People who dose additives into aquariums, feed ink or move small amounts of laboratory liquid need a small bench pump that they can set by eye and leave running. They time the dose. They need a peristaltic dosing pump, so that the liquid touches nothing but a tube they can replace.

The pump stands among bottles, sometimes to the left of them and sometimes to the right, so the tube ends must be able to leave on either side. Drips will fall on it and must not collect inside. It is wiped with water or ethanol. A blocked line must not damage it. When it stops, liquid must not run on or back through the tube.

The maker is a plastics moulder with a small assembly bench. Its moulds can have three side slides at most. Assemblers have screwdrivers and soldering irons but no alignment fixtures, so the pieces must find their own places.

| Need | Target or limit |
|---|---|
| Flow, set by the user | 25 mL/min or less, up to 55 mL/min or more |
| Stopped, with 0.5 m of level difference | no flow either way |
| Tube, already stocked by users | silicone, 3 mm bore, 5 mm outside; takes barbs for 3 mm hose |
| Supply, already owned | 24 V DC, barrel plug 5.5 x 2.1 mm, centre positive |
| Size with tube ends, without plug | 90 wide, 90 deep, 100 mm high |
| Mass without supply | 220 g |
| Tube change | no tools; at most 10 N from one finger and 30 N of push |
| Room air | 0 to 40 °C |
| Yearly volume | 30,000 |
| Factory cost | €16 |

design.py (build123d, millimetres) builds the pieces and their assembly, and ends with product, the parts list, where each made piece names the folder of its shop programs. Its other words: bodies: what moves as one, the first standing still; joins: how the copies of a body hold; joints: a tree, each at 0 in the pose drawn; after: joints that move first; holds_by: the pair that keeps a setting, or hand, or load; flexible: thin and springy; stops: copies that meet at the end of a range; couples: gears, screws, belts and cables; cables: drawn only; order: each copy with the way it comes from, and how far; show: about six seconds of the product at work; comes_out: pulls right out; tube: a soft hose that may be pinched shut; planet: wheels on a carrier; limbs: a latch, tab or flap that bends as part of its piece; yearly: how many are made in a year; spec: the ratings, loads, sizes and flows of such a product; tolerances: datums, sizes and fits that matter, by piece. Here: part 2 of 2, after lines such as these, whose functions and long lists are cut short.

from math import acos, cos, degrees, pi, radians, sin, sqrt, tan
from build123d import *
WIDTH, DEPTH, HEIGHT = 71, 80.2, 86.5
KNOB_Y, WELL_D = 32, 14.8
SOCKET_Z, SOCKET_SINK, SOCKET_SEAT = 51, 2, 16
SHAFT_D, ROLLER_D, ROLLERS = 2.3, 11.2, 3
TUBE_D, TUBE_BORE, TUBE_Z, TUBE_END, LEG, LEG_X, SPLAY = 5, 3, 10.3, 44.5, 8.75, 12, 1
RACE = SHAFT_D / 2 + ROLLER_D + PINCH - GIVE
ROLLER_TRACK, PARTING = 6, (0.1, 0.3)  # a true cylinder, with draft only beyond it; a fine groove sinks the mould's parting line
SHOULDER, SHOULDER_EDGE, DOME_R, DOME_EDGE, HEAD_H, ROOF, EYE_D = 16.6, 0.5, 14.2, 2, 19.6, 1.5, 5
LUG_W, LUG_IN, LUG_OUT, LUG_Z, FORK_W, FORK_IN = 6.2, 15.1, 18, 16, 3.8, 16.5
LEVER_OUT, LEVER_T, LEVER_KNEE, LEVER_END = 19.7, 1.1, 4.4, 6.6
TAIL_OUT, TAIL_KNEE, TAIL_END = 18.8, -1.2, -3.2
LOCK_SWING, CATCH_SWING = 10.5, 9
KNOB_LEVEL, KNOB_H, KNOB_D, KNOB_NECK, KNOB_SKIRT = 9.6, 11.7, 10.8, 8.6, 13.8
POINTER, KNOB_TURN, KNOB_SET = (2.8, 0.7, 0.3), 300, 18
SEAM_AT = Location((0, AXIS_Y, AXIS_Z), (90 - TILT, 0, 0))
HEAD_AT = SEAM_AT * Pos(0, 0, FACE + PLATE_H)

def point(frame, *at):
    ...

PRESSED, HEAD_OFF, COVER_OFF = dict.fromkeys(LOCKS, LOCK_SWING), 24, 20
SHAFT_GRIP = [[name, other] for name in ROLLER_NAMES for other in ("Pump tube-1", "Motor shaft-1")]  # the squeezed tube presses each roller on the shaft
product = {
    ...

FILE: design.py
    "tolerances": {"Roller": {"features": [{"at": [ROLLER_D / 2, 0, ROLLER_TRACK / 4], "size": [-0.05, 0.05]}]},  # these two set the pinch
                   "Head cover": {"features": [{"at": [round(RACE, 2), 0, TUBE_Z], "size": [-0.08, 0.08]}]}},
    "spec": {
        "size": [None, DEPTH, HEIGHT], "grams": 185, "volts": 24, "watts": 5, "rpm": 3200, "range_c": [0, 40], "bar": 1,
        "wetted": ["Pump tube-1"], "meets": ["water", "ethanol", "bleach"], "mates": [],
        "flows": [{"of": "water", "bar": 1, "in": point(HEAD_AT, 1 - TUBE_END, -LEG - SPLAY, TUBE_Z), "out": point(HEAD_AT, 1 - TUBE_END, LEG + SPLAY, TUBE_Z)}],
        "acts": [
            {"act": "lift", "mate": "bench", "grip": "Rear shell-1", "at": [WIDTH / 2, -25, 30], "by": ["weight"], "curve": [[0, 0], [1, 1.8], [100, 1.8]], "source": "worked"},
            {"act": "hose on barb", "mate": "hose barb for a 3 mm bore", "grip": "Pump tube-1", "at": point(HEAD_AT, 8 - TUBE_END, LEG + SPLAY, TUBE_Z), "hold": "Rear shell-1",
             "by": ["stretch of the silicone over the barb"], "curve": [[0, 0], [2, 8], [7, 15]], "source": "usual values"},
            {"act": "plug in", "mate": "barrel plug 5.5 x 2.1", "grip": "Power socket-1", "at": [0, 0, SOCKET_Z], "hold": "Rear shell-1",
             "by": ["contact spring of the bought socket"], "curve": [[0, 0], [3, 1], [5, 9], [9, 6], [9.5, 15]], "source": "usual values"},
            {"act": "switch on and set flow", "joint": "knob", "from": -KNOB_SET, "to": KNOB_TURN - KNOB_SET, "grip": "Knob-1", "at": point(SEAM_AT, KNOB_D / 2, KNOB_Y, KNOB_LEVEL + 8),
             "hold": "Rear shell-1", "by": ["switch cam of the bought potentiometer", "grease"], "curve": [[-18, 0], [-8, 30], [-4, 10], [280, 10], [282, 60]], "source": "usual values"},
            {"act": "latch press", "joint": "bottom latch", "from": 0, "to": LOCK_SWING, "grip": "bottom latch", "at": point(HEAD_AT, 0, -LEVER_OUT, LEVER_END - 1), "hold": "Rear shell-1",
             "by": ["bottom latch"], "curve": [[0, 0], [LOCK_SWING, 5.5]], "source": "worked"},
            {"act": "head off", "joint": "head", "from": 0, "to": HEAD_OFF, "grip": "Head base-1", "at": point(HEAD_AT, 0, LEVER_OUT, LEVER_END - 1), "hold": "Rear shell-1",
             "by": SHAFT_GRIP, "curve": [[0, 0], [0.3, 9], [1, 7], [12.2, 7], [14, 0.2], [HEAD_OFF, 0.2]], "source": "worked"},
            {"act": "catch press", "joint": "right catch", "from": 0, "to": CATCH_SWING, "grip": "right catch", "at": point(HEAD_AT, TAIL_OUT, 0, TAIL_END + 0.7), "hold": "Head cover-1",
             "by": ["right catch"], "curve": [[0, 0], [CATCH_SWING, 8.4]], "source": "worked"},
            {"act": "snap cap open", "joint": "cover", "from": 0, "to": COVER_OFF, "grip": "Head cover-1", "at": point(HEAD_AT, 0, LUG_OUT, HEAD_H - 2), "hold": "Head base-1",
             "by": ["tube that drags on the rollers"], "curve": [[0, 0], [0.5, 12], [7, 10], [10, 0.1], [COVER_OFF, 0.1]], "source": "worked"},
            {"act": "snap cap close", "joint": "cover", "from": COVER_OFF, "to": 0, "grip": "Head cover-1", "at": point(HEAD_AT, 8, 0, HEAD_H), "hold": "Head base-1",
             "by": ["tube that drags on the rollers", ["Head cover-1", "Head base-1"]], "curve": [[COVER_OFF, 0], [10, 0], [7, 10], [4.6, 10], [3.7, 17], [3.4, 12], [0.2, 12], [0.1, 10], [0, 30]], "source": "worked"},
            {"act": "head on", "joint": "head", "from": HEAD_OFF, "to": 0, "grip": "Head cover-1", "at": point(HEAD_AT, 8, 0, HEAD_H), "hold": "Rear shell-1",
             "by": [*SHAFT_GRIP, "shaft that spreads the rollers against the tube", ["Head base-1", "Motor plate-1"]],
             "curve": [[HEAD_OFF, 0], [14, 0.2], [12.4, 24], [12, 7], [3.3, 7], [2.7, 12], [2.4, 8], [0.2, 8], [0.1, 7], [0, 30]], "source": "worked"}]},
}
